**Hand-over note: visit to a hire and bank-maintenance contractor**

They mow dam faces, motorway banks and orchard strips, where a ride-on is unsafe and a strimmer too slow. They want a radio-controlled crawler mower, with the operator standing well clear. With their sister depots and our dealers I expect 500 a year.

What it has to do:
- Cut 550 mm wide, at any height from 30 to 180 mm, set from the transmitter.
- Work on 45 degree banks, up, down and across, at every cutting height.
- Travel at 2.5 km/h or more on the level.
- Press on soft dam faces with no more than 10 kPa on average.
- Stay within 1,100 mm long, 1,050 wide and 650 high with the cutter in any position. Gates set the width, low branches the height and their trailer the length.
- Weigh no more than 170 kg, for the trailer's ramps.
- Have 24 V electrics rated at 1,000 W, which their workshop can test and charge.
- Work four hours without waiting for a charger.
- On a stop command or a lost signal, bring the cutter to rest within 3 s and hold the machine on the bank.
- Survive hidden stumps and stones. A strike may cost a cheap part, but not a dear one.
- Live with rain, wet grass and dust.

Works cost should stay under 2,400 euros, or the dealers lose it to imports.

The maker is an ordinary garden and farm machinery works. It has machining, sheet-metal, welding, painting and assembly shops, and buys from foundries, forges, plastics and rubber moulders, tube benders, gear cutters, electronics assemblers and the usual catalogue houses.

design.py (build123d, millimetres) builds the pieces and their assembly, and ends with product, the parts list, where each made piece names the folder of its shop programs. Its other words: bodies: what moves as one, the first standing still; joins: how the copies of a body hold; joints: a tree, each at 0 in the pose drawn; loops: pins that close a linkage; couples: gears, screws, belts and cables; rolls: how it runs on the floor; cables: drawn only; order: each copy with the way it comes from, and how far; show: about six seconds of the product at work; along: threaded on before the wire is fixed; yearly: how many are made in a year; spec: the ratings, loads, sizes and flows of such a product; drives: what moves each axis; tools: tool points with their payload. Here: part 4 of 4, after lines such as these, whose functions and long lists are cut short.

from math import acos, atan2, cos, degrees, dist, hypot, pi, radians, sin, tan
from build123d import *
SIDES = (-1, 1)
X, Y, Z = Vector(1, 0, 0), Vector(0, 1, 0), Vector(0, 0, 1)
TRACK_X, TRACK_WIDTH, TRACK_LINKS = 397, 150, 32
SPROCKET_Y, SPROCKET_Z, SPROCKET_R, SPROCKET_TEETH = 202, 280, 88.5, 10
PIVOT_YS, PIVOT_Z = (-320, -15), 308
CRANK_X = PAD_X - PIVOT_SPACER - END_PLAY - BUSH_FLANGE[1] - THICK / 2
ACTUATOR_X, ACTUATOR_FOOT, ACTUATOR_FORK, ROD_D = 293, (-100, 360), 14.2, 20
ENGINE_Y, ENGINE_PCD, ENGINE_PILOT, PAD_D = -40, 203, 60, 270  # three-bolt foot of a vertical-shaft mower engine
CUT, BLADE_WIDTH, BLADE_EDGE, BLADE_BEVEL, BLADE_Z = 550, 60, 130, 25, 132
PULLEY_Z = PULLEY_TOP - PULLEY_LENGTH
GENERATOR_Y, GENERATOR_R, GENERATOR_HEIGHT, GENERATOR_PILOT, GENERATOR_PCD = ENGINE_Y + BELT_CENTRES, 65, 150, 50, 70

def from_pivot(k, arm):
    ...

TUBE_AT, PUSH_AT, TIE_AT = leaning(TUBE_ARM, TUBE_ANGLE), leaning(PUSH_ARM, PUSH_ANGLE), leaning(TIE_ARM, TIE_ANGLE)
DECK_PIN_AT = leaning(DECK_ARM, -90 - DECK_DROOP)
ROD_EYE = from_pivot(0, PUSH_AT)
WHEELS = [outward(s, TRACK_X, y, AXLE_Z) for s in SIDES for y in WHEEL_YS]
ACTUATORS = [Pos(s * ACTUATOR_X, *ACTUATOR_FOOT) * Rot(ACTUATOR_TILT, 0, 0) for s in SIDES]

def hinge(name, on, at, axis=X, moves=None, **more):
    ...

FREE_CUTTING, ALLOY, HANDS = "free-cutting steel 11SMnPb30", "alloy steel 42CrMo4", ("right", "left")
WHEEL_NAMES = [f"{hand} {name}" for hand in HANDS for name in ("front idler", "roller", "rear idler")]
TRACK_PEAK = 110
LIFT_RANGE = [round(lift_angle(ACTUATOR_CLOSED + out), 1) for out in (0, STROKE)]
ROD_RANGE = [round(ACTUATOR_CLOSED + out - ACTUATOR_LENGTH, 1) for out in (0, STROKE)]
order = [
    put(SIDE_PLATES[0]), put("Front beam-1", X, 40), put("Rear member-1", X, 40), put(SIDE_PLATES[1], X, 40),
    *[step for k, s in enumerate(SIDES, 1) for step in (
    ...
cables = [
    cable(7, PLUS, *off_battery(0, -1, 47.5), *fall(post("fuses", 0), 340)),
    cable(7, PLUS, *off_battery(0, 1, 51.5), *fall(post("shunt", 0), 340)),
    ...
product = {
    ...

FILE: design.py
    # The idlers' slots (15 and 10 out, 50 and 44 in), the generator's slide, the throttle lever and the panel's switches are drawn as set, with no joints
    "joints": [
        *[hinge(f"{hand} track", "frame", (s * TRACK_X, SPROCKET_Y, SPROCKET_Z), moves=f"{hand} sprocket") for s, hand in zip(SIDES, HANDS)],
        *[hinge(name, "frame", place.position) for name, place in zip(WHEEL_NAMES, WHEELS)],
        hinge("lift", "frame", (0, PIVOT_YS[0], PIVOT_Z), moves="lever", range=LIFT_RANGE),
        hinge("deck", "lever", (0, *from_pivot(0, DECK_PIN_AT))),
        *[joint for s, hand in zip(SIDES, HANDS) for joint in (
            hinge(f"{hand} crank", "frame", (s * CRANK_X, PIVOT_YS[1], PIVOT_Z)),
            hinge(f"{hand} tie rod", "lever", (s * CRANK_X, *from_pivot(0, TIE_AT))),
            hinge(f"{hand} actuator", "frame", (s * ACTUATOR_X, *ACTUATOR_FOOT)),
            {"name": f"{hand} rod", "type": "slide", "on": f"{hand} actuator", "moves": f"{hand} rod", "at": [s * ACTUATOR_X, *ROD_EYE],
             "axis": list(-ACTUATORS[0].y_axis.direction), "range": ROD_RANGE})],
        hinge("blade", "deck", (0, ENGINE_Y, BLADE_Z), -Z),
        hinge("generator", "deck", (0, GENERATOR_Y, PULLEY_Z), -Z),
    ],
    "loops": [loop for s, hand in zip(SIDES, HANDS) for loop in (
        {"between": [f"{hand} crank", "deck"], "at": [s * CRANK_X, *from_pivot(1, DECK_PIN_AT)], "axis": [1, 0, 0]},
        {"between": [f"{hand} tie rod", f"{hand} crank"], "at": [s * CRANK_X, *from_pivot(1, TIE_AT)], "axis": [1, 0, 0]},
        {"between": [f"{hand} rod", "lever"], "at": [s * ACTUATOR_X, *ROD_EYE], "axis": [1, 0, 0]})],
    "couples": [
        *[{"follows": name, "drive": f"{HANDS[k // 3]} track", "between": [f"Wheel-{k + 1}", f"Sprocket-{k // 3 + 1}"], "belt": f"Track-{k // 3 + 1}"} for k, name in enumerate(WHEEL_NAMES)],
        {"follows": "generator", "drive": "blade", "between": ["Generator pulley-1", "Engine pulley-1"], "belt": "Belt-1"},
    ],
    "drives": [
        # 1.6 N m at 26 A, times 40, times 0.9, which climbs 45 degrees; the peak is at the driver's 50 A. On the generator's 28 V the sprockets make 88 rpm, which is 3.2 km/h.
        *[{"joint": f"{hand} track", "by": [f"Gear case-{k}", f"Output shaft-{k}"], "rated": 57, "peak": TRACK_PEAK, "speed": 525, "brake": True} for k, hand in enumerate(HANDS, 1)],
        # Both actuators push one lever, each with 1500 N on an arm of 47 mm at the least: 140 N m together. The right one is listed on the lever and the left one on its rod
        # What holds them without power is their self-locking screw, not a brake
        {"joint": "lift", "by": ["Actuator housing-1", "Actuator rod-1"], "rated": 70, "peak": 84, "speed": 7, "brake": True},
        {"joint": "left rod", "by": ["Actuator housing-2", "Actuator rod-2"], "rated": 1500, "peak": 1800, "speed": 7, "brake": True},
        {"joint": "blade", "by": ["Engine block-1", "Crankshaft-1"], "rated": 13, "peak": 14, "speed": 18000, "brake": True},
    ],
    "rolls": {"along": [0, -1, 0], "wheels": [["right roller", "Wheel-2"], ["left roller", "Wheel-5"]], "driven_by": "right roller"},
    "tools": [{"on": "Blade-1", "at": [0, ENGINE_Y, BLADE_Z], "payload_kg": 0}],
    "cables": cables,
    "order": order,
    "show": [{"move": {"lift": LIFT_RANGE[1]}, "seconds": 1}, {"move": {"lift": -35, "blade": 720}, "seconds": 1.5},
             {"move": {"right track": 360, "left track": 360, "blade": 2880}, "seconds": 2.5, "steady": True}, {"move": {"lift": 0, "blade": 3240}, "seconds": 1}],
    "spec": {"grams": 135000, "volts": 24, "watts": 1000, "loads": [{"joint": f"{hand} track", "newton_metres": TRACK_PEAK} for hand in HANDS]},
}
